**Autonomous survey aeroplane: product brief**

**Who and why**
- A university aerial robotics club flies photographic surveys and small supply drops.
- It needs a fixed-wing aeroplane that takes off, flies a set route and lands by itself.

**Volume**
- One aeroplane a year.

**Performance**
- One hour in the air at about 80 km/h; sound up to 110 km/h.
- Manoeuvres and gusts up to 4 g.
- Take-off mass at most 14 kg, with everything aboard.
- Electronics draw about 40 W throughout the flight.

**Payload**
- Camera: 415 g, body 120 x 67 x 30 mm, lens 62 mm across, 1/4-20 tripod socket. It must keep looking straight down through 40° of roll and 25° of pitch, and be protected from vibration and dirt.
- Drop load: 1.8 kg, hung by a cord loop and released on command. Trim must hardly change.

**Size and transport**
- Span at most 2.4 m.
- Comes apart at the field; no part longer than 1.4 m.

**Ground and environment**
- Wheeled take-off and landing on a paved runway, with steering.
- Dry weather, outdoors; can be tied down in wind.
- Batteries changed without taking the aeroplane apart.

**Links and safety**
- Must work with the club's 2.4 GHz control, 900 MHz telemetry and 5 GHz picture links.
- Loss of one flight battery, or a broken power switch, must not stop the controls.
- Any engine must stop on the pilot's command or when the signal is lost.

**Maker**
- A small aircraft workshop with woodworking, sheet cutting and forming, machining, laminating, plastics printing and electronics assembly. Suppliers offer castings, mouldings, springs, extrusions, tube and standard aeromodelling parts.

The designer's answer:

**What an hour at 80 km/h asks for**

I start with power. At the 14 kg limit the weight is 137 N. With a lift-to-drag ratio of 8 the drag is 17 N, and 17 N x 22.2 m/s is 380 W. A propeller at 60% then needs about 630 W at the shaft. Electric drive would need some 900 Wh with losses and reserve, or 5 kg of cells at 180 Wh/kg. A 35 cc petrol two-stroke with its ignition, tank and fuel weighs about 2.2 kg. Swapping it for cells and a motor would take the aeroplane to nearly 16 kg, so petrol wins. At 0.7 kg/kWh the hour burns about 0.6 litres, and I fit a 1.24 litre tank.

An engine in the nose would blow exhaust and oil over the camera. I put it behind the pod, which leaves the nose for radios and the pitot tube. The tail then has to pass the propeller, so it sits on two booms at 295 mm either side. The 432 mm propeller clears their inner faces by 285 - 216 = 69 mm.

**A wing that comes off**

The span is 2,159 mm and the chord 295 mm, so the area is 0.64 m². With a maximum lift coefficient of 1.4, 14 kg stalls at about 16 m/s, against a 22 m/s cruise.

At 4 g and 14 kg the lift is 549 N, or 254 N per metre of span. The moment at the pod's side is 254 x 0.992² / 2 = 125 N m. A carbon tube 25 x 22 mm has a section modulus of 614 mm³, so it sees 204 MPa, where tubes with most fibres lengthwise carry 500 or more. The tube ends 486 mm out, where the moment has dropped to 45 N m. There two spruce caps of 20 x 3 mm, 35.7 mm apart, see 21 MPa, against some 35 in compression.

A moulded wing would need large tools for one aeroplane a year. Laser-cut plywood ribs slot together and locate themselves, and 0.8 mm plywood, steamed to shape, closes the wing. The pod follows the same thinking: 3 mm plywood sides cut into trusses, with tabbed formers. The wood near the fuel, from the tank bay to the engine box, gets two coats of petrol-proof varnish once it is glued up.

**Booms and tail**

At 110 km/h the tail can make about 42 N, so 21 N per boom. At the rear bolt holes, 704 mm ahead of that load, a 20 x 20 x 1 mm carbon tube has 358 mm³ left and sees 41 MPa. The tailplane is ribs on a carbon tube under polyester film. Fins, rudders and elevators are nylon shells with 0.8 mm walls, powder-printed because each has its own horn, hinge slots or rod bores, and tooling for them would never pay back.

**Balance**

Engine and tail are far aft, so the flight computer and data radio go to the tip of the nose and the batteries just behind the nose bulkhead. I estimate the centre of gravity at x = 484 mm, about a third of the chord, with (545 - 484) / 540 = 11% of the weight on the nose wheel. The tank is centred at x = 483 and the drop latch at x = 465, so burning fuel barely moves the balance, and releasing 1.8 kg moves it by about 3 mm.

A laminated carbon nose would screen the 900 MHz whip that stands inside it. I print the nose in 2 mm nylon.

**Meeting the runway**

The main legs are one bow of 6 mm aluminium 7075-T6, cut, rolled and bent. In a 3 g landing at 14 kg each wheel takes 206 N. At the bolts, 221 mm inboard, the net width is 34 mm and the stress is 45,500 / 204 = 223 MPa, under half of yield. The tightest bend leaves 36 mm inside, six thicknesses. That is tight for this temper, so I want a test strip bent first.

The lower fins touch at 13° nose-up, with the propeller still 26 mm off the runway. In a 3 g landing the legs give 206 x 221³ / (3 x 71,700 x 650) = 16 mm, and I count 20 with the tyres. Those 412 N over 20 mm stop 14 kg from 0.8 m/s. At the fins the aeroplane counts as at most 2 kg, so if one fin takes it all, its boom, at 2.4 N/mm, bends 23 mm under 55 N and sees 135 MPa. The propeller stands 39% of the way from wheels to fins, so it loses 0.61 x 20 + 0.39 x 23 = 21 mm and by this estimate keeps 5. Fins 42 mm shorter would allow 15° but leave it only 10 mm, which the legs alone use up when they give 17 mm.

If a fin's tip also drags sideways with half its load, the two 4 mm carbon rods inside see 28 x 102 / 12.6 = 227 MPa, under half of what such carbon carries; a 3 mm sole takes the wear. Longer legs would help too but add weight and height. A harder nose-high landing can still cost a propeller, and its splinters can hurt someone beside the runway, so people stay clear of it. That risk stays open until the autopilot's flare is shown to keep the sink under 0.8 m/s; if it can't, the legs must be longer.

The nose wheel trails on a sprung fork. The spring lifts off its stop at about 25 N at the wheel, above the 16 N static load, so the nose does not bob on a smooth runway.

**Actuators**

Every driven axis except the propeller's has its own servo. The control surfaces, steering and throttle have 1:1 links, the latch has a short crank, and the gimbal's two servos drive it directly.

- Aileron, full throw: with a hinge coefficient of 0.2, 0.34 N m at cruise and 0.65 at 110 km/h. The servo is rated 0.33 and stalls at 1.0, so full throw is for short use only.
- Elevator half, with a coefficient of 0.25 for its larger throw: 0.15 N m at cruise and 0.28 at 110 km/h, against 0.2 rated and 0.6 stall. At top speed, full throw is again for short use only.
- Rudder: 0.11 N m at 110 km/h, against 0.2 rated.
- Steering: 16 N x 0.8 grip x 17 mm trail = 0.22 N m, against 0.33 rated.
- Gimbal: 415 g held 10 mm off its axis at 4 g needs 0.16 N m, against 0.2 rated.
- Latch: 1.8 kg at 4 g puts 70 N on the pin. The pin rubs on both the loop and its block, so at 0.3 friction it takes 42 N to draw, or 11 N in level flight; the servo on its 8 mm crank gives 25 N rated and 75 N at stall. The pin moves 13 mm and clears the loop's slot.

The gimbal stands on four gel mounts of 1.5 N/mm. With about 0.7 kg on them it sways at 15 Hz, below the engine's 25 Hz idle.

**Power and leads**

Eleven servos stalled at 2.5 A, plus 1.5 A of avionics, make 29 A. Each of two flight packs can give 30 A through its own fuse and switch on the power board, which the model still shows bare. The flight switch closes to turn the rail off, so a broken lead leaves it on. A separate pack feeds the ignition through a cut-off that opens when unpowered, on command or without signal. The payload pack holds 121 Wh for a 25 W payload; its weight is useful in the nose anyway.

Leads run along the pod walls and under the hatch. Keyed plugs at the wing roots and boom ends mate as the parts slide home. Fuel hoses keep low beside the tank, and the vent loops above it and ends below the belly.

**Assembly and service**

The pod is glued up first, then takes its engine, legs, trays and gimbal. The wings slide onto their two joiners and are held by a thumb screw each. The booms and tail slide in as one unit on four M4 bolts. One thumb screw opens the hatch, and all batteries lift out.

**Check against the brief**

- Span: met, 2.18 m over the tie-down eyes, against 2.4.
- Take-off mass: 8.6 kg empty + 0.4 camera + 0.6 payload pack + 0.9 fuel + 1.8 load = 12.3 kg, against 14; met by estimate, to be weighed.
- Longest part: met, 1.23 m for the pod with engine and spinner, against 1.4.
- One hour: to be tested; the tank holds about twice the estimated burn.
- 40 W: met for the hour, 25 W from the payload pack's 121 Wh and about 15 W from the flight packs' 33 Wh.
- 80 and 110 km/h, and 4 g: the main members pass by calculation. Flutter of the tail and control surfaces must be worked out before the tests in flight.
- Camera: the axes give ±45° and ±30°, so the angles of 40° and 25° are met. The nose wheel may show at the picture's edge when the aeroplane dives steeply, and the lens has no cover against dirt from the runway; view, sharpness and dirt are to be tested. Without a cover the dirt protection is missed, so before release the belly opening must get a door that stays shut for take-off and landing, with the gimbal held level above it. Its servo must run from the payload pack, as another 2.5 A would take the flight packs' 29 A past the 30 A that one can give. Still to be worked out are a way for the door to open clear of the swinging camera and its view, the altimeter and the drop load, and a signal for its servo, as the power board's twelve ports are taken. The model doesn't have this door yet.
- Drop load: trim met by calculation, at 3 mm or 1% of the chord; release to be tested, as in a 4 g turn it asks more than the servo's rated force. If the pin sticks there, the latch needs a stronger servo.
- Batteries and steering: met; all four packs lift out through the hatch, and the nose wheel turns 30° either way.
- Tie-down: each wing tip has an M3 eye, but its hold isn't shown; the club must name the wind, and eye and rib be worked out for it.
- Dry weather outdoors: met, the outer skins are painted or filmed.
- Take-off and landing on a paved runway: to be tested.
- Flying by itself: an autopilot with satellite receiver, airspeed sensor and laser altimeter is aboard; to be tested.
- Radio links: range to be tested.
- Flight-power backup and engine stop: open until the power board's circuit is laid out, then to be tested by pulling each pack, lead and signal.

One habit the crew must learn: without its packs the aeroplane balances only about 11 mm ahead of the main axle. With the nose cone or the camera off as well, the tail must be propped.

design.py (build123d, millimetres) builds the pieces and their assembly, and ends with product, the parts list, where each made piece names the folder of its shop programs. Its other words: bodies: what moves as one, the first standing still; joins: how the copies of a body hold; joints: a tree, each at 0 in the pose drawn; stops: copies that meet at the end of a range; loops: pins that close a linkage; followers: pushed along until they touch; rolls: how it runs on the floor; springs: their two ends; cables: drawn only; order: each copy with the way it comes from, and how far; show: about six seconds of the product at work; along: threaded on before the wire is fixed; carries: the load of its use; yearly: how many are made in a year; spec: the ratings, loads, sizes and flows of such a product; drives: what moves each axis; tools: tool points with their payload; balances: it walks, flies, swims or balances. Part 1 of 5:

FILE: design.py
"""A twin-boom pusher UAV for aerial survey. x runs aft from the nose joint, y to the right wing, z up from the runway."""

import math
from collections import namedtuple
from functools import cache

from build123d import *


# Stock
PLY, MID_PLY, THICK_PLY = 3, 4, 6  # birch plywood
SKIN = 0.8
FILM = 0.25
STRINGER, BEARER = 6, 10  # square spruce
TAB, PLAY = 16, 0.2  # length of a glued tab, and the play in its slot
GLUE = 0.08  # room for a glue line
FIT = 0.02  # comes off a shaft's radius
PRINT_WALL = 0.8
PILOT_SMALL, PILOT_LARGE = 1.6, 2.2  # for tapping screws 2.2 and 2.9
CLEAR_M2, CLEAR_M3, CLEAR_M4, CLEAR_M5 = 2.2, 3.4, 4.5, 5.5
COUNTERSINK_M3, TEE_HOLE, TEE_BARREL = 6.9, 5.5, 5.5

# Pod; its heights (_H) count from the belly
BELLY, POD_L, POD_H, POD_Y = 212, 670, 151, 84
POD_OUT = POD_Y + PLY + FILM
BAY_FORMER_X, WING_FORMER_X, GEAR_FRONT_X, GEAR_REAR_X = 147, 375, 494, 571  # front faces
FIREWALL_X = POD_L - THICK_PLY
FORMER_TABS_H = (40, 130)
FLOOR_TABS_X = (75, 260, 435, 620)
TRUSS_WEB = 8  # under the covering
TRUSS_BAYS = [(24, 136, 14, 139), (166, 256, 14, 139), (266, 356, 14, 139), (388, 484, 14, 102), (507, 561, 33, 102), (584, 654, 14, 139)]  # x0, x1, h0, h1
GEAR_NOTCH_H, GEAR_NOTCH_SLANT = 15, 13
GEAR_TAB_X, GEAR_TAB = 528, 46
SWITCHES_X, SWITCH_H = (60, 95, 130), 80  # flight, payload, ignition, on the right side well ahead of the wing
SWITCH_HOLE, SWITCH_DEPTH, SWITCH_TAG, SWITCH_POLES = 6.2, 14, 4.7, 4.8  # for a toggle switch with an M6 bush, on panels to 4 thick
LAMP, LAMP_HOLE = (66, 120), 5.1  # a 5 mm LED in the firewall, seen by whoever stands at the propeller
LOOM_SLOT, LOOM_Y, LOOM_H, HOSE_H = (10, 20), 74, 90, 62  # along both walls, through the formers
PITOT_HOLE, PITOT_HOLE_D, STATIC_PORT, STATIC_HOLE = (32, 20), 10, (142, 26), 4.1  # in the bulkhead, and in the right side
DRAIN, DRAIN_D = (619, -62), 6  # under the fuel hoses
GROMMET_HOLE, FEED_GROMMET, THROTTLE_GROMMET, IGNITION_GROMMET = 9, (12, 100), (0, 114), (-62, 119)  # in the firewall
GROMMETS = [FEED_GROMMET, THROTTLE_GROMMET, IGNITION_GROMMET]

# Hatch
HATCH_H, HATCH_R = 22, 16
HATCH_CAP_X, HATCH_SPIGOT = 636, 8  # the rounded end is a printed cap
HATCH_BOWS_X = (THICK_PLY + PLAY, 180, 350)
HATCH_PEG_Y, HATCH_PEG_H, HATCH_PEG_D, HATCH_PEG_POINT, HATCH_PEG_MOUTH = 40, 15, 3, 1, 6
HATCH_SCREW_X, HATCH_SCREW_L, HATCH_KNOB = 646, 35, 8
HATCH_LEGS = [HATCH_H - HATCH_R, (HATCH_R, 90), 2 * (POD_OUT - HATCH_R), (HATCH_R, 90), HATCH_H - HATCH_R]

# Its rows: x, half width, bottom, top, upper and lower corner radius
NOSE_ROWS = [(0, POD_OUT, 0, POD_H + HATCH_H, HATCH_R, 4), (-32, 84, 0, 172, 18, 7), (-64, 78, 1, 168, 20, 11), (-95, 71, 2, 161, 21, 15),
             (-127, 62, 5, 150, 21, 18), (-157, 52, 11, 135, 22, 21), (-182, 42, 19, 119, 22, 22), (-200, 32, 28, 104, 21, 21),
             (-214, 22, 39, 90, 17, 17), (-222, 14, 49, 80, 11, 11), (-226, 7, 58, 72, 5, 5)]
NOSE_WALL = 2
NOSE_CLEAT, NOSE_CLEAT_Y, NOSE_PAD, NOSE_LEAD_IN, NOSE_PLAY = 30, 55, 3, 1.5, 0.3
NOSE_INLETS_X, NOSE_INLETS_Y, NOSE_INLET = -132, (-18, -9, 9, 18), (30, 4)  # cooling air for the computer; it leaves past the camera
PITOT_X, PITOT_H, PITOT_D, PITOT_L = -208, 17, 6, 38

RAIL_X, RAIL_L, RAIL_H, RAIL_W, RAIL_LEG, RAIL_T = 190, 364, 118, 20, 15, 3  # RAIL_X is its middle
RAIL_PITCH, RAIL_HOLES, RAIL_HOLE_Y, RAIL_SCREW = 32, 11, 70, 174
TRAY_Y, NARROW_SCREWS_Y, WIDE_SCREWS_Y = 76, 54, 66
UPPER_TRAY_X, LOWER_TRAY_H, LOWER_TRAY_Y = (14, 134), 44, 62
TANK_TRAY_H, DECK_H, NOSE_TRAY_H, NOSE_UNITS_X = 31, 142, 44, -124
NOSE_TAB_Y, BRACKET_Y, BRACKET_TAB = 58, 40, 10
TANK_X, TANK, TANK_STRAPS_X = 483, (164, 112, 75), (422, 540)  # 1.24 litres
STOPPER_Z, NIPPLES, NIPPLE_L = 46, [(-7, 0), (4, 6), (4, -6)], 13  # vent, feed and filler, from the stopper's middle
FUEL_HOLE, FUEL_FLANGE, FUEL_BOSS, FUEL_SHANK, FUEL_BARB = 8.2, 2, 4, 11, 8
VENT, FILLER = (-70, 31), (636, 130)  # in the firewall, outboard of the silencer; in the right side, above the fuel's level
# The packs lie under the hatch and are lifted out from above; without them it still stands on its nose wheel, as long as the camera is in
PAYLOAD_PACK, FLIGHT_PACK, IGNITION_PACK = (88, 72, 45), (72, 43, 24), (19, 70, 36)  # the flight packs lie one on the other
PACKS_X, PACKS_Y, PACK_STRAPS_X, IGNITION_PACK_X = 22, 60, (44, 80), 120  # front faces and outer faces
AERIAL, AERIAL_HOLE, STRIP_AERIAL = (-40, -54), 6.2, (35, 8, 1)
STRAP_W, STRAP_T, PAD = 16, 1, 3
BOARD_X, BOARD, BOARD_T, BOARD_HOLES, BOARD_LIFT = 580, (116, 64), 1.6, (108, 54), 6
BOARD_PORTS_X, BOARD_SIGNAL_X = (-19, -7, 5, 17, 29, 41), -37
BOARD_INLET_Y, BOARD_OUTLET_Y, INLET_PITCH = 8, 13, 5  # in front the two packs; behind the flight switch and the autopilot's supply
BOARD_R, BOARD_HOLE = 3, 3.2
AUTOPILOT_X, AUTOPILOT, SOCKET_PITCH = 451, (82, 50, 16), 11
EAR, EAR_T = 8, 2  # mounting ears of the boxed units

# Wing: sections are drawn from the middle of the spar on the flat underside. A leg is a straight or (radius, angle).
HALF_SPAN, SPAR_X, WING_Z = 1079.5, 470, 318
WING_NOSE_LEGS = [12, (300, 11), 6, (11, 126), 1, (42, 29), 1, (130, 14)]
WING_SLOPE = 15
WING_BACK_LEGS = [15, (400, WING_SLOPE)]
INNER_RUN, OUTER_RUN = 96, 13  # last straight of the upper sheeting
INNER_UNDER, OUTER_UNDER = 211, 128  # width of the lower sheeting
SPAR_W, SPAR_T = 20, 3
JOINER_D, JOINER_BORE, SLEEVE_D, SLEEVE_WALL = 25, 22, 27, 0.9
REAR_JOINER, REAR_JOINER_D = (90, 14), 10
MAIN_JOINER_L, REAR_JOINER_L, POD_SLEEVE_L = 972, 553, 9
WING_BOLT, WING_LEAD, WING_LEAD_D, PLUG_L = (-45, 20), (45, 18), 16, 10
PLUG_FLAT, PLUG_FLOAT, PLUG_LEAD_IN = 1, 0.5, 1  # of the plugs that mate unseen in wing and boom
INNER_RIB_Y, OUTER_RIBS = 183, 10
HINGE_RIBS, PLAIN_RIBS, SLEEVE_RIB = (1, 3, 6, 8), (0, 2, 4, 5, 7), 2
REAR_SPAR_X, REAR_SPAR_H, TONGUE = 119, 24, 8
TIP_EYE, TIP_VENT = (6, 30), (25, 16)
AILERON_X, AILERON_R, AILERON_RUN = 136, 10.8, 75
AILERON_START = (AILERON_RUN, -AILERON_R)
AILERON_LEGS = [AILERON_RUN, (AILERON_R, 180 + WING_SLOPE), AILERON_RUN]
AILERON_SERVO, AILERON_SERVO_Y, SERVO_LEAD = (60, 15), 443, (96, 15)
WING_HATCH_X, WING_HATCH_LAP, WING_LEDGE_X, WING_LEDGE_W, WING_HATCH_SCREWS_X = (16, 85), 3, (11, 90), 13, (23, 78)  # under the servo
HATCH_SCREW_EDGE, HATCH_PLATE_T, POST_L = 5, 2, 8  # of the servo hatches
HINGE_SLOT, HINGE_NOTCH, HINGE_WIRE = 4, 4.5, 2
HORN_TAB = (6, 26)

# Booms
BOOM_Y, BOOM_Z, BOOM, BOOM_WALL, BOOM_X, BOOM_END = 295, 338, 20, 1, 545, 1372
SOCKET, SOCKET_X, SOCKET_END, BOOM_PLAY = 26, 500, 715, 0.3
BOOM_BOLTS_X = (590, 660)
BOOM_PLUG_D, BOOM_PLUG_L, BOOM_PLUG_FLANGE, BUNG_POST, BUNG_FLANGE = 12, 8, 2, 9, 1.5
OUTER_Y = BOOM_Y + SOCKET / 2 + THICK_PLY
RIB_PITCH = (HALF_SPAN - PLY - OUTER_Y) / (OUTER_RIBS - 1)
RIBS_Y = [OUTER_Y + k * RIB_PITCH for k in range(OUTER_RIBS)]  # inboard faces
AILERON_Y = OUTER_Y + 1
NOTCH_X = 83  # where the boom socket rises through the sheeting

FITTING_X, FITTING_END, FITTING_W, FITTING_H = 1320, 1473, 26, 32
FITTING_WALL = 1.6
TAIL_Y = BOOM_Y - FITTING_W / 2
TAIL_NOSE_X, TAIL_NOSE_D, TAIL_SPAR_X, TAIL_SPAR_D, TAIL_REAR_X = 1326, 8, 1340, 8, 1397
TAIL_RISE = 14
TAIL_LEGS = [2, (125, TAIL_RISE), 45]
ELEVATOR_HINGE_Y, TAIL_PLAIN_RIBS_Y = 140, (70, 211)
TAIL_HINGE_RIBS_Y = (PLY / 2 - TAIL_Y, -ELEVATOR_HINGE_Y, 0, ELEVATOR_HINGE_Y, TAIL_Y - PLY / 2)
TAIL_HATCH_X, TAIL_LEDGE_X, TAIL_LEDGE_W, TAIL_HATCH_SCREWS_X = (24, 70), (32, TAIL_REAR_X - TAIL_NOSE_X), 10, (38, 63)  # under the servo
ELEVATOR_X, ELEVATOR_R, ELEVATOR_CHORD, ELEVATOR_ROD = 1410, 7.5, 82, 3
ELEVATOR_Y, ELEVATOR_CORNER = (2, TAIL_Y - PLY - 0.7), 56
ELEVATOR_SERVO_X, ELEVATOR_SERVO_Y = 1365, 245
FIN_TOP, FIN_ROOT_X, FIN_TIP_X, FIN_ROOT_T, FIN_TIP_T = 542, 1335, 1420, 14, 10
KEEL_BOTTOM, KEEL_SOLE, KEEL_ROOT, KEEL_TIP = 220, 3, (1322, 1518), (1372, 1536)  # the lower fin
FIN_SPARS = [(1396, 202), (1466, 292)]  # x and length
FIN_SPAR_D, FIN_SPAR_Z = 4, KEEL_BOTTOM + 8
FIN_TONGUE_X, FIN_TONGUE, FIN_SCREW_DROP = 1406, (10, 6, 11), 6
RUDDER_X, RUDDER_R, RUDDER_ROOT, RUDDER_TIP, RUDDER_GAP = 1478, 4.5, 47, 70, 0.7
RUDDER_LUGS_Z = (375, 450, 525)
RUDDER_SERVO_X, RUDDER_SERVO_Z = 1432, 345
FIN_Z = BOOM_Z + FITTING_H / 2

MAIN_X, MAIN_WHEEL, MAIN_TYRE_W, MAIN_HUB_W = 545, 76, 24, 26
BOW_Y, BOW_T, BOW_ROOT_X, BOW_FOOT_W = 252, 6, (514, 557), 32
BOW_LEGS = [(42, 35), 6, (430, 22), 6, (70, 33)]
GEAR_BOLTS = [(x, y) for x in (524, 547) for y in (-50, 50)]
AXLE_D, AXLE_FLANGE_D, AXLE_FLANGE, AXLE_L, AXLE_THREAD = 5, 10, 6, 34, 13
AXLE_HOLE, TOMMY_HOLE, END_PLAY = 5.2, 2.5, 0.3

# Nose gear
STRUT_X, STRUT_D, STRUT_BORE, STRUT_BOTTOM, STRUT_SHOULDER = -12, 12, 8, 100, 222
STRUT_HOLE, STRUT_HOLE_Z = 2, 173
JOURNAL_D, STRUT_BORE_DEPTH = 10, 68
NOSE_WHEEL, NOSE_TYRE_W, NOSE_HUB_W = 64, 21, 23
FORK_L, FORK_RAKE, FORK_W, FORK_T, PIVOT_X = 61, 34, 13, 2, -29
FORK_STRAIGHT, FORK_BEND, FORK_BEND_R = 24, 50, 2
FORK_INNER, FORK_OUTER = 4.2, 12  # half the room between the plates, at the lug and at the wheel
ROLLER, STOP_ARM, STOP_ANGLE, FORK_TRAVEL = (15.5, -10), 11, 120, 25  # from the pivot
SLEEVE_OD, SLEEVE_ID, PIVOT_HOLE = 5, 3.2, 5.05
LUG_BOTTOM, LUG_H, LUG_W, LUG_TONGUE, LUG_CUP = 97, 13, 18, 8, (-9, 11)
PLUNGER_D, PLUNGER_HEAD, PLUNGER_GUIDE = 6, 22, 6.1
SPRING_D, SPRING_WIRE, SPRING_COILS, SPRING_FREE = 7.6, 1.5, 20, 50
LEG_FLANGE, LEG_BUSH_D, LEG_BOSS_D = 5, 12, 20
LEG_BLOCK_H, LEG_BOLTS = 45.5, [(y, h) for y in (-17, 17) for h in (19, 52)]
STEERING_T, STEERING_HUB, STEERING_SERVO_X, STEERING_ANGLE = 6, 20, 48, 105
FLAT_W, FLAT_DEPTH = 5, 0.5

# Engine
THRUST_Z, ENGINE_PLATE_X, STANDOFF, ENGINE_BOX_Y = 328, 754, 60, 46
ENGINE_X = ENGINE_PLATE_X + THICK_PLY + STANDOFF
ENGINE_BOLTS = [(y, z) for y in (-35, 35) for z in (-24, 24)]  # the engine's 4 x M5 mount
ENGINE_BOX_TOP, ENGINE_PLATE_BOTTOM, SHELF_H = 150, 74, 128
ENGINE_BOX_TABS_H, ENGINE_PLATE_TABS_H = (24, 132), (90, 120)
THROTTLE_SERVO_X, THROTTLE_X = 725, -25
CYLINDER_X, HUB_X, HUB_BOLTS_R = 40, 100, 13  # from the engine's mounting face
PROP_D, PROP_T, PROP_ANGLE = 432, 16, 28  # 17 x 10 inches, pusher hand; the lower fins keep its tips off the runway in a landing of up to 3 g
BLADE = [(14, 30, 12, 16), (45, 36, 9, 22), (80, 38, 7, 25), (125, 36, 5.5, 18), (170, 28, 4, 13), (200, 19, 2.6, 11), (PROP_D / 2, 9, 1.6, 10)]  # radius, chord, thickness, pitch angle
SPINNER_D, SPINNER_L, SPINNER_PLATE = 58, 83, 4

# Gimbal, drawn from where its axes cross
GIMBAL_X, GIMBAL_Z, BELLY_OPENING = 246, 258, 76
DAMPER_H, DAMPER_D, DAMPER_THREAD = 14, 12, 5  # 1.5 N/mm each: the gimbal sways at 15 Hz, under the engine's idle of 25
CAMERA, LENS_X = (120, 67, 30), 14
CRADLE_Y, CRADLE_WALL = CAMERA[1] / 2, 5
RING_X, RING_Y, RING_WALL, RING_H, RING_BOSS, TRIPOD_HOLE = 68, 44, 6, 16, 2, 12
PIVOT_D, PIVOT_L, PIVOT_BOSS, PIVOT_GAP, BUSH_D, HANGER_TAB_Y = 4, 8, 9, 1.2, 5.5, 24  # a bush's flange lies in the gap
DISC_D, DISC_T, DISC_WEB, DISC_SCREWS_R = 16, 2.5, 1, 6

# Drop latch
LATCH_X, LATCH_Z, LATCH_TRAVEL, LATCH_PIN_D, LATCH_HEAD_D, LATCH_HEAD, LATCH_PIN_L = 465, 233, 13, 4, 8, 10, 28
LATCH_HEAD_Y, LATCH_SERVO_Y, LATCH_CRANK, LATCH_BOLT, LATCH_BOLT_Y = 20, 66, 54, 12, 8
SWAY_PAD, SWAY_PADS = (16, 5), (22, 45)  # the load's eye is screwed in until the load bears on them

# Servos: the origin is on the output's axis, under the ears
Servo = namedtuple("Servo", "length width up down axis ears ear_t holes hole boss spline face reach")
STANDARD = Servo(40.4, 20, 10, 26.7, 10.1, 54.5, 2.5, [(x, y) for x in (-34.85, 14.65) for y in (-5, 5)], 3.2, 1.6, 5.9, 16.6, 25)
SLIM = Servo(30, 10, 7, 21, 7, 42, 1.5, [(-26.5, 0), (10.5, 0)], 2.3, 2, 5, 13, 16)
ARM_T, BALL_H, BALL_Z, LINK_L, LINK_THREAD, LINK_TRIM = 3, 7, 4, 15, 9, 1.5  # each end can be set by LINK_TRIM either way

SIDES = (-1, 1)
X, Y, Z = Vector(1, 0, 0), Vector(0, 1, 0), Vector(0, 0, 1)
FROM_BASE = (Align.CENTER, Align.CENTER, Align.MIN)
FROM_TOP = (Align.CENTER, Align.CENTER, Align.MAX)


# ---------------------------------------------------------------- drawing aids

def way(angle):
    return Vector(math.cos(math.radians(angle)), math.sin(math.radians(angle)))


def course(start, heading, legs, inset=0):
    """The lines (two points) and arcs (three) of a path that turns right, or of one that runs that far inside it."""
    at, runs = Vector(start), []
    for leg in legs:
        if isinstance(leg, tuple):
            radius, angle = leg
            centre = at + way(heading - 90) * radius
            runs.append([centre + way(heading + 90 - angle * f) * (radius - inset) for f in (0, 0.5, 1)])
            heading -= angle
            at = centre + way(heading + 90) * radius
        else:
            runs.append([at + way(heading) * leg * f + way(heading - 90) * inset for f in (0, 1)])
            at += way(heading) * leg
    return runs


def backward(runs):
    return [run[::-1] for run in runs[::-1]]


def enclosed(runs):
    """The face inside these runs; gaps between them are closed by lines."""
    with BuildSketch() as face:
        with BuildLine():
            for run, following in zip(runs, runs[1:] + runs[:1]):
                Line(*run) if len(run) == 2 else ThreePointArc(*run)
                if (run[-1] - following[0]).length > 1e-4:
                    Line(run[-1], following[0])
        make_face()
    return face.sketch


def strip(start, heading, legs, thickness):
    """The section of a sheet that follows a course with its outer face."""
    return enclosed(course(start, heading, legs) + backward(course(start, heading, legs, thickness)))


def patch(x0, x1, y0, y1, radius=0):
    """A rectangle between these limits."""
    with BuildSketch() as face:
        with Locations(((x0 + x1) / 2, (y0 + y1) / 2)):
            RectangleRounded(abs(x1 - x0), abs(y1 - y0), radius) if radius else Rectangle(abs(x1 - x0), abs(y1 - y0))
    return face.sketch


def window(corners, radius=3):
    """A polygon with round corners."""
    with BuildSketch() as face:
        with BuildLine():
            Polyline(*corners, close=True)
        make_face()
        if radius:
            fillet(face.vertices(), radius)
    return face.sketch


def cross_braced(x0, x1, y0, y1):
    """The four windows that leave a cross of struts in a panel."""
    x, y, slope = (x0 + x1) / 2, (y0 + y1) / 2, math.atan2(y1 - y0, x1 - x0)
    dx, dy = TRUSS_WEB / 2 / math.sin(slope), TRUSS_WEB / 2 / math.cos(slope)
    return [window([(x0 + dx, y0), (x1 - dx, y0), (x, y - dy)]), window([(x1 - dx, y1), (x0 + dx, y1), (x, y + dy)]),
            window([(x0, y1 - dy), (x0, y0 + dy), (x - dx, y)]), window([(x1, y0 + dy), (x1, y1 - dy), (x + dx, y)])]


def teardrop(centre, radius, other, other_radius):
    """Two circles and the tangents between them."""
    a, b = Vector(centre), Vector(other)
    heading = math.degrees(math.atan2((b - a).Y, (b - a).X))
    turn = math.degrees(math.acos((radius - other_radius) / (b - a).length))
    return enclosed([[a + way(heading + t) * radius for t in (turn, 180, -turn)], [b + way(heading + t) * other_radius for t in (-turn, 0, turn)]])


def cut(*faces):
    add(list(faces), mode=Mode.SUBTRACT)


def holes(diameter, places):
    with Locations(*places):
        Circle(diameter / 2, mode=Mode.SUBTRACT)


def tabs(width, height, places):
    with Locations(*places):
        Rectangle(width, height)


def slots(width, height, places):
    with Locations(*places):
        Rectangle(width + PLAY, height + PLAY, mode=Mode.SUBTRACT)


def keyed(diameter):
    """A circle with a flat on top, by which a plug is clocked."""
    with BuildSketch() as face:
        Circle(diameter / 2)
        cut(patch(-diameter, diameter, diameter / 2 - PLUG_FLAT, diameter))
    return face.sketch


def block(x0, x1, y0, y1, z0, z1, mode=Mode.ADD):
    with Locations(((x0 + x1) / 2, (y0 + y1) / 2, (z0 + z1) / 2)):
        Box(abs(x1 - x0), abs(y1 - y0), abs(z1 - z0), mode=mode)


def rod(start, direction, diameter, length, mode=Mode.ADD):
    with Locations(Plane(start, z_dir=direction)):
        Cylinder(diameter / 2, length, align=FROM_BASE, mode=mode)


def bore(start, direction, diameter, length):
    rod(start, direction, diameter, length, Mode.SUBTRACT)


def turned(profile):
    """A round body about z from its (radius, z) corners."""
    with BuildPart() as body:
        with BuildSketch(Plane.XZ):
            add(window(profile, 0))
        revolve(axis=Axis.Z)
    return body.part


def prism(section, length):
    with BuildPart() as body:
        with BuildSketch():
            add(section)
        extrude(amount=length)
    return body.part


def tube(outside, inside, length):
    with BuildPart() as body:
        Cylinder(outside / 2, length, align=FROM_BASE)
        if inside:
            Hole(inside / 2)
    return body.part


def mirrored(part, plane):
    with BuildPart() as other:
        add(part)
        mirror(about=plane, mode=Mode.REPLACE)
    return other.part


def servo_window(servo, place, pilot=None):
    """Cuts the window and the screw holes for a servo whose axis lies at place."""
    with Locations(place):
        with Locations((servo.axis - servo.length / 2, 0)):
            Rectangle(servo.length + 0.5, servo.width + 0.5, mode=Mode.SUBTRACT)
        holes(pilot or servo.hole, servo.holes)


# Sizes that follow from the courses
NOSE_END = course((0, 0), 180, WING_NOSE_LEGS)[-1][-1]
WING_T = NOSE_END.Y
LEADING_LEGS = [*WING_NOSE_LEGS, -NOSE_END.X]
JOINER_Z = WING_Z + WING_T / 2
TAIL_START = way(90 + TAIL_RISE) * (TAIL_NOSE_D / 2 + FILM)
TAIL_T = 2 * course(TAIL_START, TAIL_RISE, TAIL_LEGS, FILM)[-1][-1].Y
BOW_SWEEP = course((0, 0), 90, BOW_LEGS)[-1][-1]
BOW_TOP, BOW_BOTTOM = BELLY + GEAR_NOTCH_H, (MAIN_WHEEL - BOW_FOOT_W) / 2
BOW_FOOT = BOW_TOP - BOW_BOTTOM - BOW_SWEEP.Y
BOW_COURSE = [BOW_FOOT, *BOW_LEGS, 2 * (BOW_Y - BOW_SWEEP.X), *BOW_LEGS[::-1], BOW_FOOT]
FORK_WAY = Vector(math.sin(math.radians(FORK_RAKE)), 0, -math.cos(math.radians(FORK_RAKE)))
PIVOT = Vector(PIVOT_X, 0, NOSE_WHEEL / 2 - FORK_WAY.Z * FORK_L)
NOSE_AXLE = PIVOT + FORK_WAY * FORK_L
STOP = way(STOP_ANGLE) * STOP_ARM
PLUNGER_Z = PIVOT.Z + ROLLER[1] + SLEEVE_OD / 2
PLUNGER_STEM = STRUT_BOTTOM + 1 - PLUNGER_Z
SPRING_Z = PLUNGER_Z + PLUNGER_STEM + PLUNGER_HEAD
SPRING_FITTED = STRUT_BOTTOM + STRUT_BORE_DEPTH - SPRING_Z
STEERING_Z = BELLY + LOWER_TRAY_H + PLY + STANDARD.face  # top of the steering arm
STRUT_TOP = STEERING_Z + 1
DECK_Z, RAIL_Z, HATCH_Z = BELLY + DECK_H + PLY, BELLY + RAIL_H, BELLY + POD_H
GIMBAL_PLATE_Z = RAIL_Z + DAMPER_H
RAIL_HOLES_X = [RAIL_X + (k - RAIL_HOLES // 2) * RAIL_PITCH for k in range(RAIL_HOLES)]
UPPER_TRAY_SCREWS = [(RAIL_HOLES_X[k], s * RAIL_HOLE_Y) for k in (0, 3) for s in SIDES]
DAMPERS = [(RAIL_HOLES_X[k], s * RAIL_HOLE_Y) for k in (5, 9) for s in SIDES]
RAIL_SCREWS = [(RAIL_X + s * RAIL_SCREW, RAIL_H - RAIL_LEG / 2 - 1) for s in SIDES]
LOWER_TRAY_SCREWS = [(x, s * NARROW_SCREWS_Y) for x in (THICK_PLY + BEARER / 2, BAY_FORMER_X - BEARER / 2) for s in SIDES]
TANK_TRAY_SCREWS = [(x, s * WIDE_SCREWS_Y) for x in (WING_FORMER_X + PLY + BEARER / 2, GEAR_REAR_X - BEARER / 2) for s in SIDES]
DECK_SCREWS = [(x, s * WIDE_SCREWS_Y) for x in (WING_FORMER_X - BEARER / 2, FIREWALL_X - BEARER / 2) for s in SIDES]
BEARER_L, BEARER_SCREWS = 2 * (POD_Y - STRINGER), [s * y for s in SIDES for y in (NARROW_SCREWS_Y, WIDE_SCREWS_Y)]
HATCH_STRINGER_L = HATCH_CAP_X - HATCH_SPIGOT - HATCH_BOWS_X[0]
WING_SLEEVE_L = RIBS_Y[SLEEVE_RIB] + PLY - POD_OUT
BOARD_SCREWS = [(BOARD_X + a * BOARD_HOLES[0] / 2, b * BOARD_HOLES[1] / 2) for a in SIDES for b in SIDES]
PAYLOAD_AT, FLIGHT_AT = (PACKS_X + PAYLOAD_PACK[0] / 2, PACKS_Y - PAYLOAD_PACK[1] / 2), (PACKS_X + FLIGHT_PACK[0] / 2, FLIGHT_PACK[1] / 2 - PACKS_Y)
IGNITION_AT = (IGNITION_PACK_X, IGNITION_PACK[1] / 2 - PACKS_Y)
LATCH_REACH = SLIM.reach / 2  # the inner hole of the servo's arm
LATCH_SERVO_X = LATCH_X - LATCH_REACH * way(LATCH_CRANK).X
PLUNGER_TRAVEL = math.ceil(Vector(ROLLER).rotate(Axis.Z, FORK_TRAVEL).Y - ROLLER[1])
HORN_Y = AILERON_SERVO_Y - STANDARD.face  # inboard face of the aileron horn
ELEVATOR_HORN_Y = ELEVATOR_SERVO_Y - SLIM.face
TAIL_UNDER = -TAIL_T / 2 - FILM

# A servo's hatch lies flush in the underside, screwed to two ledges on the ribs of its bay. x counts from the spar or the tail's leading edge.
Hatch = namedtuple("Hatch", "servo x bay lap ledge_x ledge_w screws_x axis seat_y case pilot slot")
WING_HATCH = Hatch(STANDARD, WING_HATCH_X, (RIBS_Y[SLEEVE_RIB - 1] + PLY, RIBS_Y[SLEEVE_RIB]), WING_HATCH_LAP, WING_LEDGE_X, WING_LEDGE_W, WING_HATCH_SCREWS_X,
                   AILERON_SERVO, AILERON_SERVO_Y, 1, PILOT_LARGE, 28)
TAIL_HATCH = Hatch(SLIM, TAIL_HATCH_X, (TAIL_PLAIN_RIBS_Y[-1] + PLY, TAIL_Y - PLY), 0, TAIL_LEDGE_X, TAIL_LEDGE_W, TAIL_HATCH_SCREWS_X,
                   (ELEVATOR_SERVO_X - TAIL_NOSE_X, -TAIL_UNDER), ELEVATOR_SERVO_Y, -1, PILOT_SMALL + 0.1, 18)
SPLINE_END = SLIM.up + SLIM.boss + 4
DISC_FACE, DISC_SCREWS = SPLINE_END + DISC_WEB, [way(45 + 90 * k) * DISC_SCREWS_R for k in range(4)]
ROLL_PIVOT_X, PITCH_PIVOT_Y = -(RING_X + RING_WALL + RING_BOSS), RING_Y - PIVOT_GAP  # the faces on which the shoulder screws seat
FRONT_HANGER_X = ROLL_PIVOT_X - PIVOT_GAP  # rear face
ROLL_SEAT_X = RING_X + RING_WALL + DISC_FACE
REAR_HANGER_X = ROLL_SEAT_X - SLIM.ear_t - THICK_PLY  # front face
PITCH_SEAT_Y = CRADLE_Y + CRADLE_WALL + DISC_FACE

# Boxed electronics: size, and place on its tray
Unit = namedtuple("Unit", "size x y turn")
COMPUTER, DATA_RADIO = Unit((90, 58, 28), NOSE_UNITS_X, 0, 0), Unit((90, 40, 22), NOSE_UNITS_X, 0, 0)  # on the nose tray, and under it
TELEMETRY, RECEIVER = Unit((50, 30, 13), 52, -40, 0), Unit((28, 24, 14), 110, -26, 0)
REGULATOR, AIRSPEED = Unit((42, 28, 14), 103, 34, 0), Unit((18, 16, 10), 36, 46, 0)
ALTIMETER = Unit((22, 40, 26), 114, 0, 0)
SATNAV, POWER_MODULE = Unit((40, 40, 14), 386, 0, 90), Unit((30, 18, 10), 612, -66, 0)
CUT_OFF, IGNITION = Unit((24, 16, 10), 605, 0, 90), Unit((56, 36, 23), 719, 139, 0)


def ears(unit):
    """Where a boxed unit's two screws go into its tray."""
    return [tuple(Vector(unit.x, unit.y) + way(unit.turn) * s * (unit.size[0] + EAR) / 2)[:2] for s in SIDES]


# ---------------------------------------------------------------- pod

def side_outline():
    notch = GEAR_FRONT_X + PLY
    return window([(0, 0), (notch, 0), (notch, GEAR_NOTCH_H), (GEAR_REAR_X - GEAR_NOTCH_SLANT, GEAR_NOTCH_H), (GEAR_REAR_X, 0), (POD_L, 0), (POD_L, POD_H), (0, POD_H)], 0)


def side_openings(right):
    """The wing's joiners, bolt and leads pass both sides; the right one also takes the switches, the static port and the filler."""
    root = Vector(SPAR_X, WING_Z - BELLY)
    holes(SLEEVE_D + PLAY, [root + (0, WING_T / 2)])
    holes(REAR_JOINER_D + PLAY, [root + REAR_JOINER])
    holes(CLEAR_M4, [root + WING_BOLT])
    cut(Pos(root + WING_LEAD) * keyed(WING_LEAD_D + GLUE))
    if right:
        holes(SWITCH_HOLE, [(x, SWITCH_H) for x in SWITCHES_X])
        holes(STATIC_HOLE, [STATIC_PORT])
        holes(FUEL_HOLE, [FILLER])


def pod_side(right):
    with BuildPart() as side:
        with BuildSketch():
            add(side_outline())
            side_openings(right)
            for x0, x1, h0, h1 in TRUSS_BAYS:
                under_fittings = [h - 16 for x, h in ((SWITCHES_X[0], SWITCH_H), FILLER) if right and x0 < x < x1]
                cut(*cross_braced(x0, x1, h0, min([h1, *under_fittings])))
            slots(PLY, TAB, [(x + PLY / 2, h) for x in (BAY_FORMER_X, WING_FORMER_X, GEAR_FRONT_X, GEAR_REAR_X) for h in FORMER_TABS_H])
            slots(THICK_PLY, TAB, [(x + THICK_PLY / 2, h) for x in (0, FIREWALL_X) for h in FORMER_TABS_H])
            slots(2 * TAB, PLY, [(x, PLY / 2) for x in FLOOR_TABS_X])
            slots(GEAR_TAB, 2 * THICK_PLY - PLAY, [(GEAR_TAB_X, GEAR_NOTCH_H)])
            holes(CLEAR_M3, RAIL_SCREWS)
        extrude(amount=PLY)
        with Locations(*[Plane((x, h, 0 if right else PLY), z_dir=-Z if right else Z) for x, h in RAIL_SCREWS]):
            CounterSinkHole(CLEAR_M3 / 2, COUNTERSINK_M3 / 2, PLY, 90)
    return side.part


def make_left_side():
    return pod_side(False)


def make_right_side():
    return pod_side(True)


def side_film(right):
    with BuildPart() as film:
        with BuildSketch():
            add(side_outline())
            side_openings(right)
        extrude(amount=FILM)
    return film.part


def make_left_covering():
    return side_film(False)


def make_right_covering():
    return side_film(True)


def belly_openings():
    """For the altimeter, the camera and the drop load's loop."""
    cut(patch(ALTIMETER.x - 15, ALTIMETER.x + 15, -24, 24, 8), Pos(GIMBAL_X, 0) * patch(-BELLY_OPENING, BELLY_OPENING, -BELLY_OPENING, BELLY_OPENING, 12),
        patch(LATCH_X - 12, LATCH_X + 12, -8, 8, 4))


def make_front_floor():
    with BuildPart() as floor:
        with BuildSketch():
            add(patch(0, GEAR_FRONT_X + PLY, -POD_Y, POD_Y))
            tabs(2 * TAB, 2 * (POD_Y + PLY), [(x, 0) for x in FLOOR_TABS_X[:3]])
            slots(PLY, 2 * TAB, [(x + PLY / 2, 0) for x in (BAY_FORMER_X, WING_FORMER_X, GEAR_FRONT_X)])
            slots(THICK_PLY, 2 * TAB, [(THICK_PLY / 2, 0)])
            belly_openings()
            cut(*cross_braced(24, 88, -68, 68), patch(334, 364, -68, 68, 8), patch(392, 428, -68, 68, 8))
        extrude(amount=PLY)
    return floor.part


def make_rear_floor():
    with BuildPart() as floor:
        with BuildSketch():
            add(patch(GEAR_REAR_X, POD_L, -POD_Y, POD_Y))
            tabs(2 * TAB, 2 * (POD_Y + PLY), [(FLOOR_TABS_X[3], 0)])
            slots(PLY, 2 * TAB, [(GEAR_REAR_X + PLY / 2, 0)])
            slots(THICK_PLY, 2 * TAB, [(FIREWALL_X + THICK_PLY / 2, 0)])
            cut(*cross_braced(586, 652, -70, 70))
        extrude(amount=PLY)
    return floor.part


def make_front_belly_covering():
    with BuildPart() as film:
        with BuildSketch():
            add(patch(0, GEAR_FRONT_X + PLY, -POD_OUT, POD_OUT))
            belly_openings()
        extrude(amount=FILM)
    return film.part


def make_rear_belly_covering():
    with BuildPart() as film:
        with BuildSketch():
            add(patch(GEAR_REAR_X, POD_L, -POD_OUT, POD_OUT))
            holes(DRAIN_D, [DRAIN])
        extrude(amount=FILM)
    return film.part


def loom_slots(*heights):
    with Locations(*[(s * LOOM_Y, h) for s in SIDES for h in heights]):
        SlotOverall(*LOOM_SLOT[::-1], rotation=90, mode=Mode.SUBTRACT)


def former_blank(upper_notches=False, lower_notches=False):
    """What all formers share: they stand on the floor, with a tab into it and two into each side."""
    add(patch(-POD_Y, POD_Y, PLY, POD_H))
    tabs(2 * (POD_Y + PLY), TAB, [(0, h) for h in FORMER_TABS_H])
    tabs(2 * TAB, PLY, [(0, PLY / 2)])
    for s in SIDES:
        if upper_notches:
            cut(patch(s * (POD_Y - STRINGER), s * POD_Y, POD_H - STRINGER, POD_H))
        if lower_notches:
            cut(patch(s * (POD_Y - STRINGER), s * POD_Y, PLY, PLY + STRINGER))


def make_nose_bulkhead():
    with BuildPart() as bulkhead:
        with BuildSketch():
            former_blank()
            add(patch(-POD_Y, POD_Y, POD_H - 2 * HATCH_R, POD_H + HATCH_H - NOSE_WALL, HATCH_R))
            holes(CLEAR_M4, LEG_BOLTS)
            slots(TAB, MID_PLY + PLAY, [(s * NOSE_TAB_Y, NOSE_TRAY_H + MID_PLY / 2) for s in SIDES])
            slots(MID_PLY + PLAY, TAB / 2, [(s * (BRACKET_Y + MID_PLY / 2), NOSE_TRAY_H - BRACKET_TAB) for s in SIDES])
            holes(PITOT_HOLE_D, [PITOT_HOLE])
            cut(patch(-68, 68, 62, 100, 8), *cross_braced(-68, 68, 108, 152))
        extrude(amount=THICK_PLY)
        with Locations(*[(s * HATCH_PEG_Y, POD_H + HATCH_PEG_H, THICK_PLY) for s in SIDES]):
            CounterSinkHole((HATCH_PEG_D + PLAY) / 2, HATCH_PEG_MOUTH / 2, THICK_PLY, 90)
    return bulkhead.part


def make_bay_former():
    with BuildPart() as former:
        with BuildSketch():
            former_blank(True, True)
            cut(*[patch(s * (POD_Y - RAIL_W - PLAY), s * (POD_Y + 1), RAIL_H - RAIL_LEG, RAIL_H + PLAY) for s in SIDES])
            cut(window([(-70, 18), (70, 18), (70, 68), (54, 80), (54, 139), (-54, 139), (-54, 80), (-70, 68)], 6))
            loom_slots(LOOM_H)
        extrude(amount=PLY)
    return former.part


def tank_former(lower_notches):
    """A frame at either end of the tank, with room for the deck on top."""
    with BuildPart() as former:
        with BuildSketch():
            former_blank(True, lower_notches)
            cut(patch(STRINGER - POD_Y, POD_Y - STRINGER, DECK_H, POD_H), patch(-62, 62, TANK_TRAY_H + 6, DECK_H - 12, 8))
            loom_slots(LOOM_H, HOSE_H)
        extrude(amount=PLY)
    return former.part


def make_wing_former():
    return tank_former(True)


def make_gear_former():
    """Open at the top, so that the tank drops in; the deck rests on its horns."""
    with BuildPart() as former:
        with BuildSketch():
            former_blank(True)
            cut(patch(-62, 62, TANK_TRAY_H, POD_H + 10, 2), patch(STRINGER - POD_Y, POD_Y - STRINGER, DECK_H, POD_H))
            loom_slots(LOOM_H, HOSE_H)
        extrude(amount=PLY)
    return former.part


def make_rear_former():
    return tank_former(False)


def make_firewall():
    """Closed: every hole is filled by a tab, a grommet, the vent or the lamp."""
    with BuildPart() as wall:
        with BuildSketch():
            former_blank()
            slots(MID_PLY + PLAY, TAB, [(s * (ENGINE_BOX_Y + MID_PLY / 2), h) for s in SIDES for h in ENGINE_BOX_TABS_H])
            holes(GROMMET_HOLE, GROMMETS)
            holes(FUEL_HOLE, [VENT])
            holes(LAMP_HOLE, [LAMP])
        extrude(amount=THICK_PLY)
    return wall.part


def make_gear_plate():
    with BuildPart() as plate:
        with BuildSketch():
            add(patch(GEAR_FRONT_X + PLY, GEAR_REAR_X, -POD_Y, POD_Y))
            tabs(GEAR_TAB, 2 * (POD_Y + PLY), [(GEAR_TAB_X, 0)])
            holes(TEE_HOLE, GEAR_BOLTS)
        extrude(amount=THICK_PLY)
    return plate.part


def batten(size, length):
    return prism(patch(-size / 2, size / 2, -size / 2, size / 2), length)


def make_upper_longeron():
    return batten(STRINGER, FIREWALL_X - THICK_PLY)


def make_lower_longeron():
    return batten(STRINGER, GEAR_FRONT_X - THICK_PLY)


def make_bearer():
    with BuildPart() as bar:
        add(batten(BEARER, BEARER_L))
        for y in BEARER_SCREWS:
            bore((0, BEARER / 2, BEARER_L / 2 + y), -Y, PILOT_LARGE, BEARER)
    return bar.part


def make_nose_cleat():
    """Takes an M3 insert; its front edges lead the nose cone on."""
    with BuildPart() as cleat:
        add(batten(BEARER, NOSE_CLEAT))
        chamfer(cleat.edges().filter_by(Axis.Z).group_by(Axis.X)[0], NOSE_LEAD_IN)
        bore((0, BEARER / 2, NOSE_CLEAT / 2), -Y, 4, BEARER)
    return cleat.part


def make_payload_rail():
    """Aluminium angle with a row of M3 holes; z runs along it."""
    with BuildPart() as rail:
        with BuildSketch():
            add([patch(0, RAIL_W, 0, RAIL_T), patch(0, RAIL_T, 0, RAIL_LEG)])
        extrude(amount=RAIL_L)
        for x in RAIL_HOLES_X:
            bore((POD_Y - RAIL_HOLE_Y, 0, RAIL_L / 2 + x - RAIL_X), Y, 3, RAIL_T)
        for x, h in RAIL_SCREWS:
            bore((0, RAIL_H - h, RAIL_L / 2 + x - RAIL_X), X, 3, RAIL_T)
    return rail.part


def make_nose_tray():
    """Carries the computer, the data radio and the telemetry aerial far forward, where they balance engine and tail."""
    with BuildPart() as tray:
        with BuildSketch():
            add(window([(0, -72), (0, 72), (-60, 66), (-165, 44), (-180, 36), (-180, -36), (-165, -44), (-60, -66)], 0))
            tabs(2 * THICK_PLY, TAB, [(0, s * NOSE_TAB_Y) for s in SIDES])
            cut(patch(-66, 10, -28, 28, 4))
            holes(CLEAR_M2, ears(COMPUTER))
            holes(AERIAL_HOLE, [AERIAL])
        extrude(amount=MID_PLY)
    return tray.part


def make_nose_bracket():
    with BuildPart() as bracket:
        with BuildSketch():
            add(window([(0, 0), (-130, 0), (-130, -7), (-20, -18), (0, -18)], 0))
            tabs(2 * THICK_PLY, TAB / 2, [(0, -BRACKET_TAB)])
        extrude(amount=MID_PLY)
    return bracket.part


def make_lower_tray():
    with BuildPart() as tray:
        with BuildSketch():
            add(patch(THICK_PLY + PLAY, BAY_FORMER_X - PLAY, -LOWER_TRAY_Y, LOWER_TRAY_Y, 3))
            cut(patch(0, 18, -26, 26, 4))  # passes the nose leg's nuts
            holes(CLEAR_M3, LOWER_TRAY_SCREWS)
            servo_window(STANDARD, Location((STEERING_SERVO_X, 0), 180))
            holes(CLEAR_M2, [at for unit in (TELEMETRY, RECEIVER, REGULATOR, AIRSPEED, ALTIMETER) for at in ears(unit)])
            cut(patch(20, 70, 16, 32, 5), patch(57, 70, 38, 55, 4), patch(96, 128, -58, -44, 5))
        extrude(amount=PLY)
    return tray.part


def make_upper_tray():
    """Lies on the rails and carries the four packs; their leads go down through its two windows."""
    with BuildPart() as tray:
        with BuildSketch():
            add(patch(*UPPER_TRAY_X, -TRAY_Y, TRAY_Y, 3))
            holes(CLEAR_M3, UPPER_TRAY_SCREWS)
            for pack, (_, y), straps in ((PAYLOAD_PACK, PAYLOAD_AT, PACK_STRAPS_X), (FLIGHT_PACK, FLIGHT_AT, PACK_STRAPS_X), (IGNITION_PACK, IGNITION_AT, [IGNITION_PACK_X])):
                slots(STRAP_W + 2, PLY, [(x, y + s * (pack[1] + PLY + PLAY) / 2) for x in straps for s in SIDES])
            cut(patch(96, 110, -50, -16, 3), patch(112, 126, 38, 56, 3))
        extrude(amount=MID_PLY)
    return tray.part


def make_tank_tray():
    with BuildPart() as tray:
        with BuildSketch():
            add(patch(WING_FORMER_X + PLY + PLAY, GEAR_REAR_X - PLAY, -TRAY_Y, TRAY_Y, 3))
            cut(*[patch(GEAR_FRONT_X - 1, GEAR_FRONT_X + PLY + 1, s * 59, s * POD_Y) for s in SIDES])
            holes(CLEAR_M3, TANK_TRAY_SCREWS + [(LATCH_X + s * LATCH_BOLT, LATCH_BOLT_Y) for s in SIDES])
            slots(STRAP_W + 2, PLY, [(x, s * (TANK[1] + PLY + PLAY) / 2) for x in TANK_STRAPS_X for s in SIDES])
            servo_window(SLIM, Location((LATCH_SERVO_X, LATCH_SERVO_Y), 180))
            cut(patch(488, 518, -46, 46, 6))
        extrude(amount=PLY)
    return tray.part


def make_deck():
    with BuildPart() as deck:
        with BuildSketch():
            add(patch(WING_FORMER_X - BEARER, FIREWALL_X - PLAY, -TRAY_Y, TRAY_Y, 3))
            cut(*[patch(SPAR_X + WING_BOLT[0] - 24, SPAR_X + WING_BOLT[0] + 24, s * 53, s * POD_OUT, 6) for s in SIDES])  # room for fingers at the wing screws
            holes(CLEAR_M3, DECK_SCREWS + BOARD_SCREWS)
            holes(TEE_HOLE, [(HATCH_SCREW_X, 0)])
            holes(CLEAR_M2, [at for unit in (SATNAV, CUT_OFF, POWER_MODULE) for at in ears(unit)])
            cut(*[patch(504, 562, s * 44, s * 68, 6) for s in SIDES], patch(584, 640, 44, 68, 6), patch(606, 636, -52, -38, 6), patch(540, 585, -22, 22, 8))
            cut(patch(497, 519, -17, 17, 5))  # the flight packs' wires, with room for their plugs
        extrude(amount=PLY)
    return deck.part


def make_tank_pad():
    return prism(patch(-STRAP_W, STRAP_W, -TANK[1] / 2 + 4, TANK[1] / 2 - 4, 3), PAD)


def make_autopilot_pad():
    return prism(patch(-AUTOPILOT[0] / 2, AUTOPILOT[0] / 2, -AUTOPILOT[1] / 2, AUTOPILOT[1] / 2, 4), PAD)


def make_power_board():
    with BuildPart() as board:
        with BuildSketch():
            RectangleRounded(*BOARD, BOARD_R)
            with GridLocations(*BOARD_HOLES, 2, 2):
                Circle(BOARD_HOLE / 2, mode=Mode.SUBTRACT)
        extrude(amount=BOARD_T)
    return board.part


# ---------------------------------------------------------------- hatch and nose

def make_hatch_skin():
    return prism(strip((-POD_OUT, 0), 90, HATCH_LEGS, SKIN), HATCH_CAP_X)


def make_hatch_bow():
    with BuildPart() as bow:
        with BuildSketch():
            add(enclosed(course((-POD_OUT, 0), 90, HATCH_LEGS, SKIN)))
            cut(patch(-72, 72, -10, 9, 6), *[patch(s * (POD_OUT - SKIN - STRINGER), s * POD_OUT, 0, STRINGER) for s in SIDES])
            holes(HATCH_PEG_D, [(s * HATCH_PEG_Y, HATCH_PEG_H) for s in SIDES])
        extrude(amount=THICK_PLY)
    return bow.part


def make_hatch_stringer():
    return batten(STRINGER, HATCH_STRINGER_L)


def make_hatch_peg():
    with BuildPart() as peg:
        Cylinder(HATCH_PEG_D / 2, 2 * THICK_PLY, align=FROM_BASE)
        chamfer(peg.edges().sort_by(Axis.Z)[0], HATCH_PEG_POINT)
    return peg.part


def make_hatch_cap():
    """The hatch's rounded rear end, with a spigot into the skin and a post for the hatch screw."""
    length, wall = POD_L - HATCH_CAP_X, 2
    with BuildPart() as cap:
        block(-HATCH_SPIGOT, length, -POD_OUT, POD_OUT, 0, HATCH_H)
        fillet([e for e in cap.edges().group_by(Axis.Z)[-1] if e.center().X > 0], HATCH_R)
        with BuildPart(mode=Mode.SUBTRACT) as room:
            block(-HATCH_SPIGOT - 2, length - wall, wall - POD_OUT, POD_OUT - wall, -1, HATCH_H - wall)
            fillet([e for e in room.edges().group_by(Axis.Z)[-1] if e.center().X > 0], HATCH_R - wall)
        with BuildSketch(Plane.YZ):
            add(patch(-POD_OUT - 1, POD_OUT + 1, -1, HATCH_H + 1))
            cut(enclosed(course((-POD_OUT, 0), 90, HATCH_LEGS, SKIN + 0.1)))
        extrude(amount=-HATCH_SPIGOT - 1, mode=Mode.SUBTRACT)
        rod((HATCH_SCREW_X - HATCH_CAP_X, 0, HATCH_H - 1), -Z, 12, HATCH_Z - 1 + HATCH_H - (DECK_Z - PLY + TEE_BARREL))
        bore((HATCH_SCREW_X - HATCH_CAP_X, 0, HATCH_H), -Z, CLEAR_M4, 2 * HATCH_H)
    return cap.part


def nose_section(x, half, bottom, top, upper, lower):
    legs = [top - bottom - upper - lower, (upper, 90), 2 * (half - upper), (upper, 90), top - bottom - upper - lower, (lower, 90), 2 * (half - lower), (lower, 90)]
    return Plane.YZ.offset(x) * enclosed(course((-half, bottom + lower), 90, legs)).face()

@cache
def make_nose_cone():
    """A thin shell with a chin for the pitot tube, air inlets and a slot for the nose leg; four screws hold it to the bulkhead's cleats."""
    room = []
    for k, (x, half, bottom, top, upper, lower) in enumerate(NOSE_ROWS[:-1]):
        ahead, behind = NOSE_ROWS[k + 1], NOSE_ROWS[max(k - 1, 0)]
        inset = [NOSE_WALL * math.hypot(1, (ahead[i] - behind[i]) / (ahead[0] - behind[0])) for i in (1, 2, 3)]
        room.append((x, half - inset[0], bottom + inset[1], top - inset[2], upper - inset[0], lower - inset[0]))
    with BuildPart() as cone:
        loft([nose_section(*row) for row in NOSE_ROWS])
        with BuildPart() as chin:
            block(PITOT_X + 7, PITOT_X + 46, -9, 9, PITOT_H - 7, PITOT_H + 16)
            fillet(chin.edges().group_by(Axis.Z)[0], 4)
        loft([nose_section(*row) for row in room], mode=Mode.SUBTRACT)
        rod((PITOT_X + 9, 0, PITOT_H), X, PITOT_D + 4, PITOT_L - 9)
        bore((PITOT_X, 0, PITOT_H), X, PITOT_D + 0.1, PITOT_L + 14)
        with BuildSketch(Plane.XY.offset(-1)):
            add(teardrop((STRUT_X, 0), STRUT_D / 2 + 1.5, (10, 0), STRUT_D / 2 + 1.5))
        extrude(amount=6, mode=Mode.SUBTRACT)
        with BuildSketch():
            with Locations(*[(NOSE_INLETS_X, y) for y in NOSE_INLETS_Y]):
                SlotOverall(*NOSE_INLET)
        extrude(amount=PITOT_H, mode=Mode.SUBTRACT)
        for s in SIDES:
            for h, inward, pad in ((0, Z, NOSE_PAD - NOSE_PLAY), (POD_H + HATCH_H, -Z, NOSE_PAD)):
                block(-BEARER, 0, s * NOSE_CLEAT_Y - 6, s * NOSE_CLEAT_Y + 6, h + inward.Z, h + inward.Z * pad)
                bore(Vector(-BEARER / 2, s * NOSE_CLEAT_Y, h) - inward, inward, CLEAR_M3, NOSE_PAD + 1)
                bore(Vector(-BEARER / 2, s * NOSE_CLEAT_Y, h) - inward, inward, 6, 1.2)
    return cone.part


# ---------------------------------------------------------------- wing

def wing_section(inset):
    return enclosed(course((0, 0), 180, [*LEADING_LEGS, *WING_BACK_LEGS, INNER_RUN], inset) + [[Vector(INNER_UNDER, inset), Vector(0, inset)]])


def rib_blank(end):
    """The section under the sheeting, back to end, with notches for the spar caps and a hole for the sleeve."""
    add(wing_section(SKIN))
    cut(patch(end, 250, -5, 50), patch(-SPAR_W / 2 - PLAY / 2, SPAR_W / 2 + PLAY / 2, 0, SKIN + SPAR_T), patch(-SPAR_W / 2 - PLAY / 2, SPAR_W / 2 + PLAY / 2, WING_T - SKIN - SPAR_T, WING_T))
    holes(SLEEVE_D + PLAY, [(0, WING_T / 2)])


def make_root_rib():
    with BuildPart() as rib:
        with BuildSketch():
            rib_blank(200)
            holes(TEE_HOLE, [WING_BOLT])
            cut(Pos(WING_LEAD) * keyed(WING_LEAD_D + GLUE))
            holes(REAR_JOINER_D + PLAY, [REAR_JOINER])
            cut(teardrop((113, 14), 7, (152, 9), 2.5))
        extrude(amount=THICK_PLY)
    return rib.part


def outer_rib(hinge=False):
    with BuildPart() as rib:
        with BuildSketch():
            rib_blank(REAR_SPAR_X)
            tabs(2 * PLY, TONGUE, [(REAR_SPAR_X, AILERON_R)])
            cut(teardrop((-33, 20), 13, (-64, 19), 8), teardrop((36, 20), 14, (100, 15), 9))
            if hinge:
                add(teardrop((REAR_SPAR_X, AILERON_R), TONGUE / 2, (AILERON_X, AILERON_R), TONGUE / 2))
                holes(HINGE_WIRE + 0.2, [(AILERON_X, AILERON_R)])
        extrude(amount=PLY)
    return rib.part


def make_wing_rib():
    return outer_rib()


def make_hinge_rib():
    return outer_rib(hinge=True)


def hatch_opening(hatch):
    return (*hatch.x, hatch.bay[0] + hatch.lap, hatch.bay[1] - hatch.lap)


def hatch_screws(hatch):
    inset = hatch.ledge_w - HATCH_SCREW_EDGE
    return [(x, y) for y in (hatch.bay[0] + inset, hatch.bay[1] - inset) for x in hatch.screws_x]


def servo_hatch(hatch):
    """A cover with two posts for the servo's ears and a slot for its arm; it comes away with the servo on it."""
    (x0, x1, y0, y1), servo, (x, z) = hatch_opening(hatch), hatch.servo, hatch.axis
    arm_y = hatch.seat_y - servo.face
    with BuildPart() as cover:
        with BuildSketch():
            add(patch(x0 + PLAY, x1 - PLAY, y0 + PLAY, y1 - PLAY))
            holes(CLEAR_M2 + 0.2, hatch_screws(hatch))
        extrude(amount=SKIN)
        block(x0 + 1, x1 - 1, hatch.bay[0] + hatch.ledge_w + 0.5, hatch.bay[1] - hatch.ledge_w - 0.5, 0, HATCH_PLATE_T)
        for end, outward in ((servo.axis, 1), (servo.axis - servo.length, -1)):
            ear = (servo.ears - servo.length) / 2 + 0.4
            block(x + hatch.case * (end + outward * 0.25), x + hatch.case * (end + outward * ear), hatch.seat_y, hatch.seat_y + POST_L, 0, z + 0.45 * servo.width)
        for along_case, up in servo.holes:
            bore((x + hatch.case * along_case, hatch.seat_y, z + up), Y, hatch.pilot, POST_L)
        block(x - hatch.slot / 2, x + hatch.slot / 2, arm_y - 2, arm_y + ARM_T + 2, 0, HATCH_PLATE_T, Mode.SUBTRACT)
    return cover.part


def make_right_wing_hatch():
    return servo_hatch(WING_HATCH)


def make_left_wing_hatch():
    return mirrored(make_right_wing_hatch(), Plane.XZ)
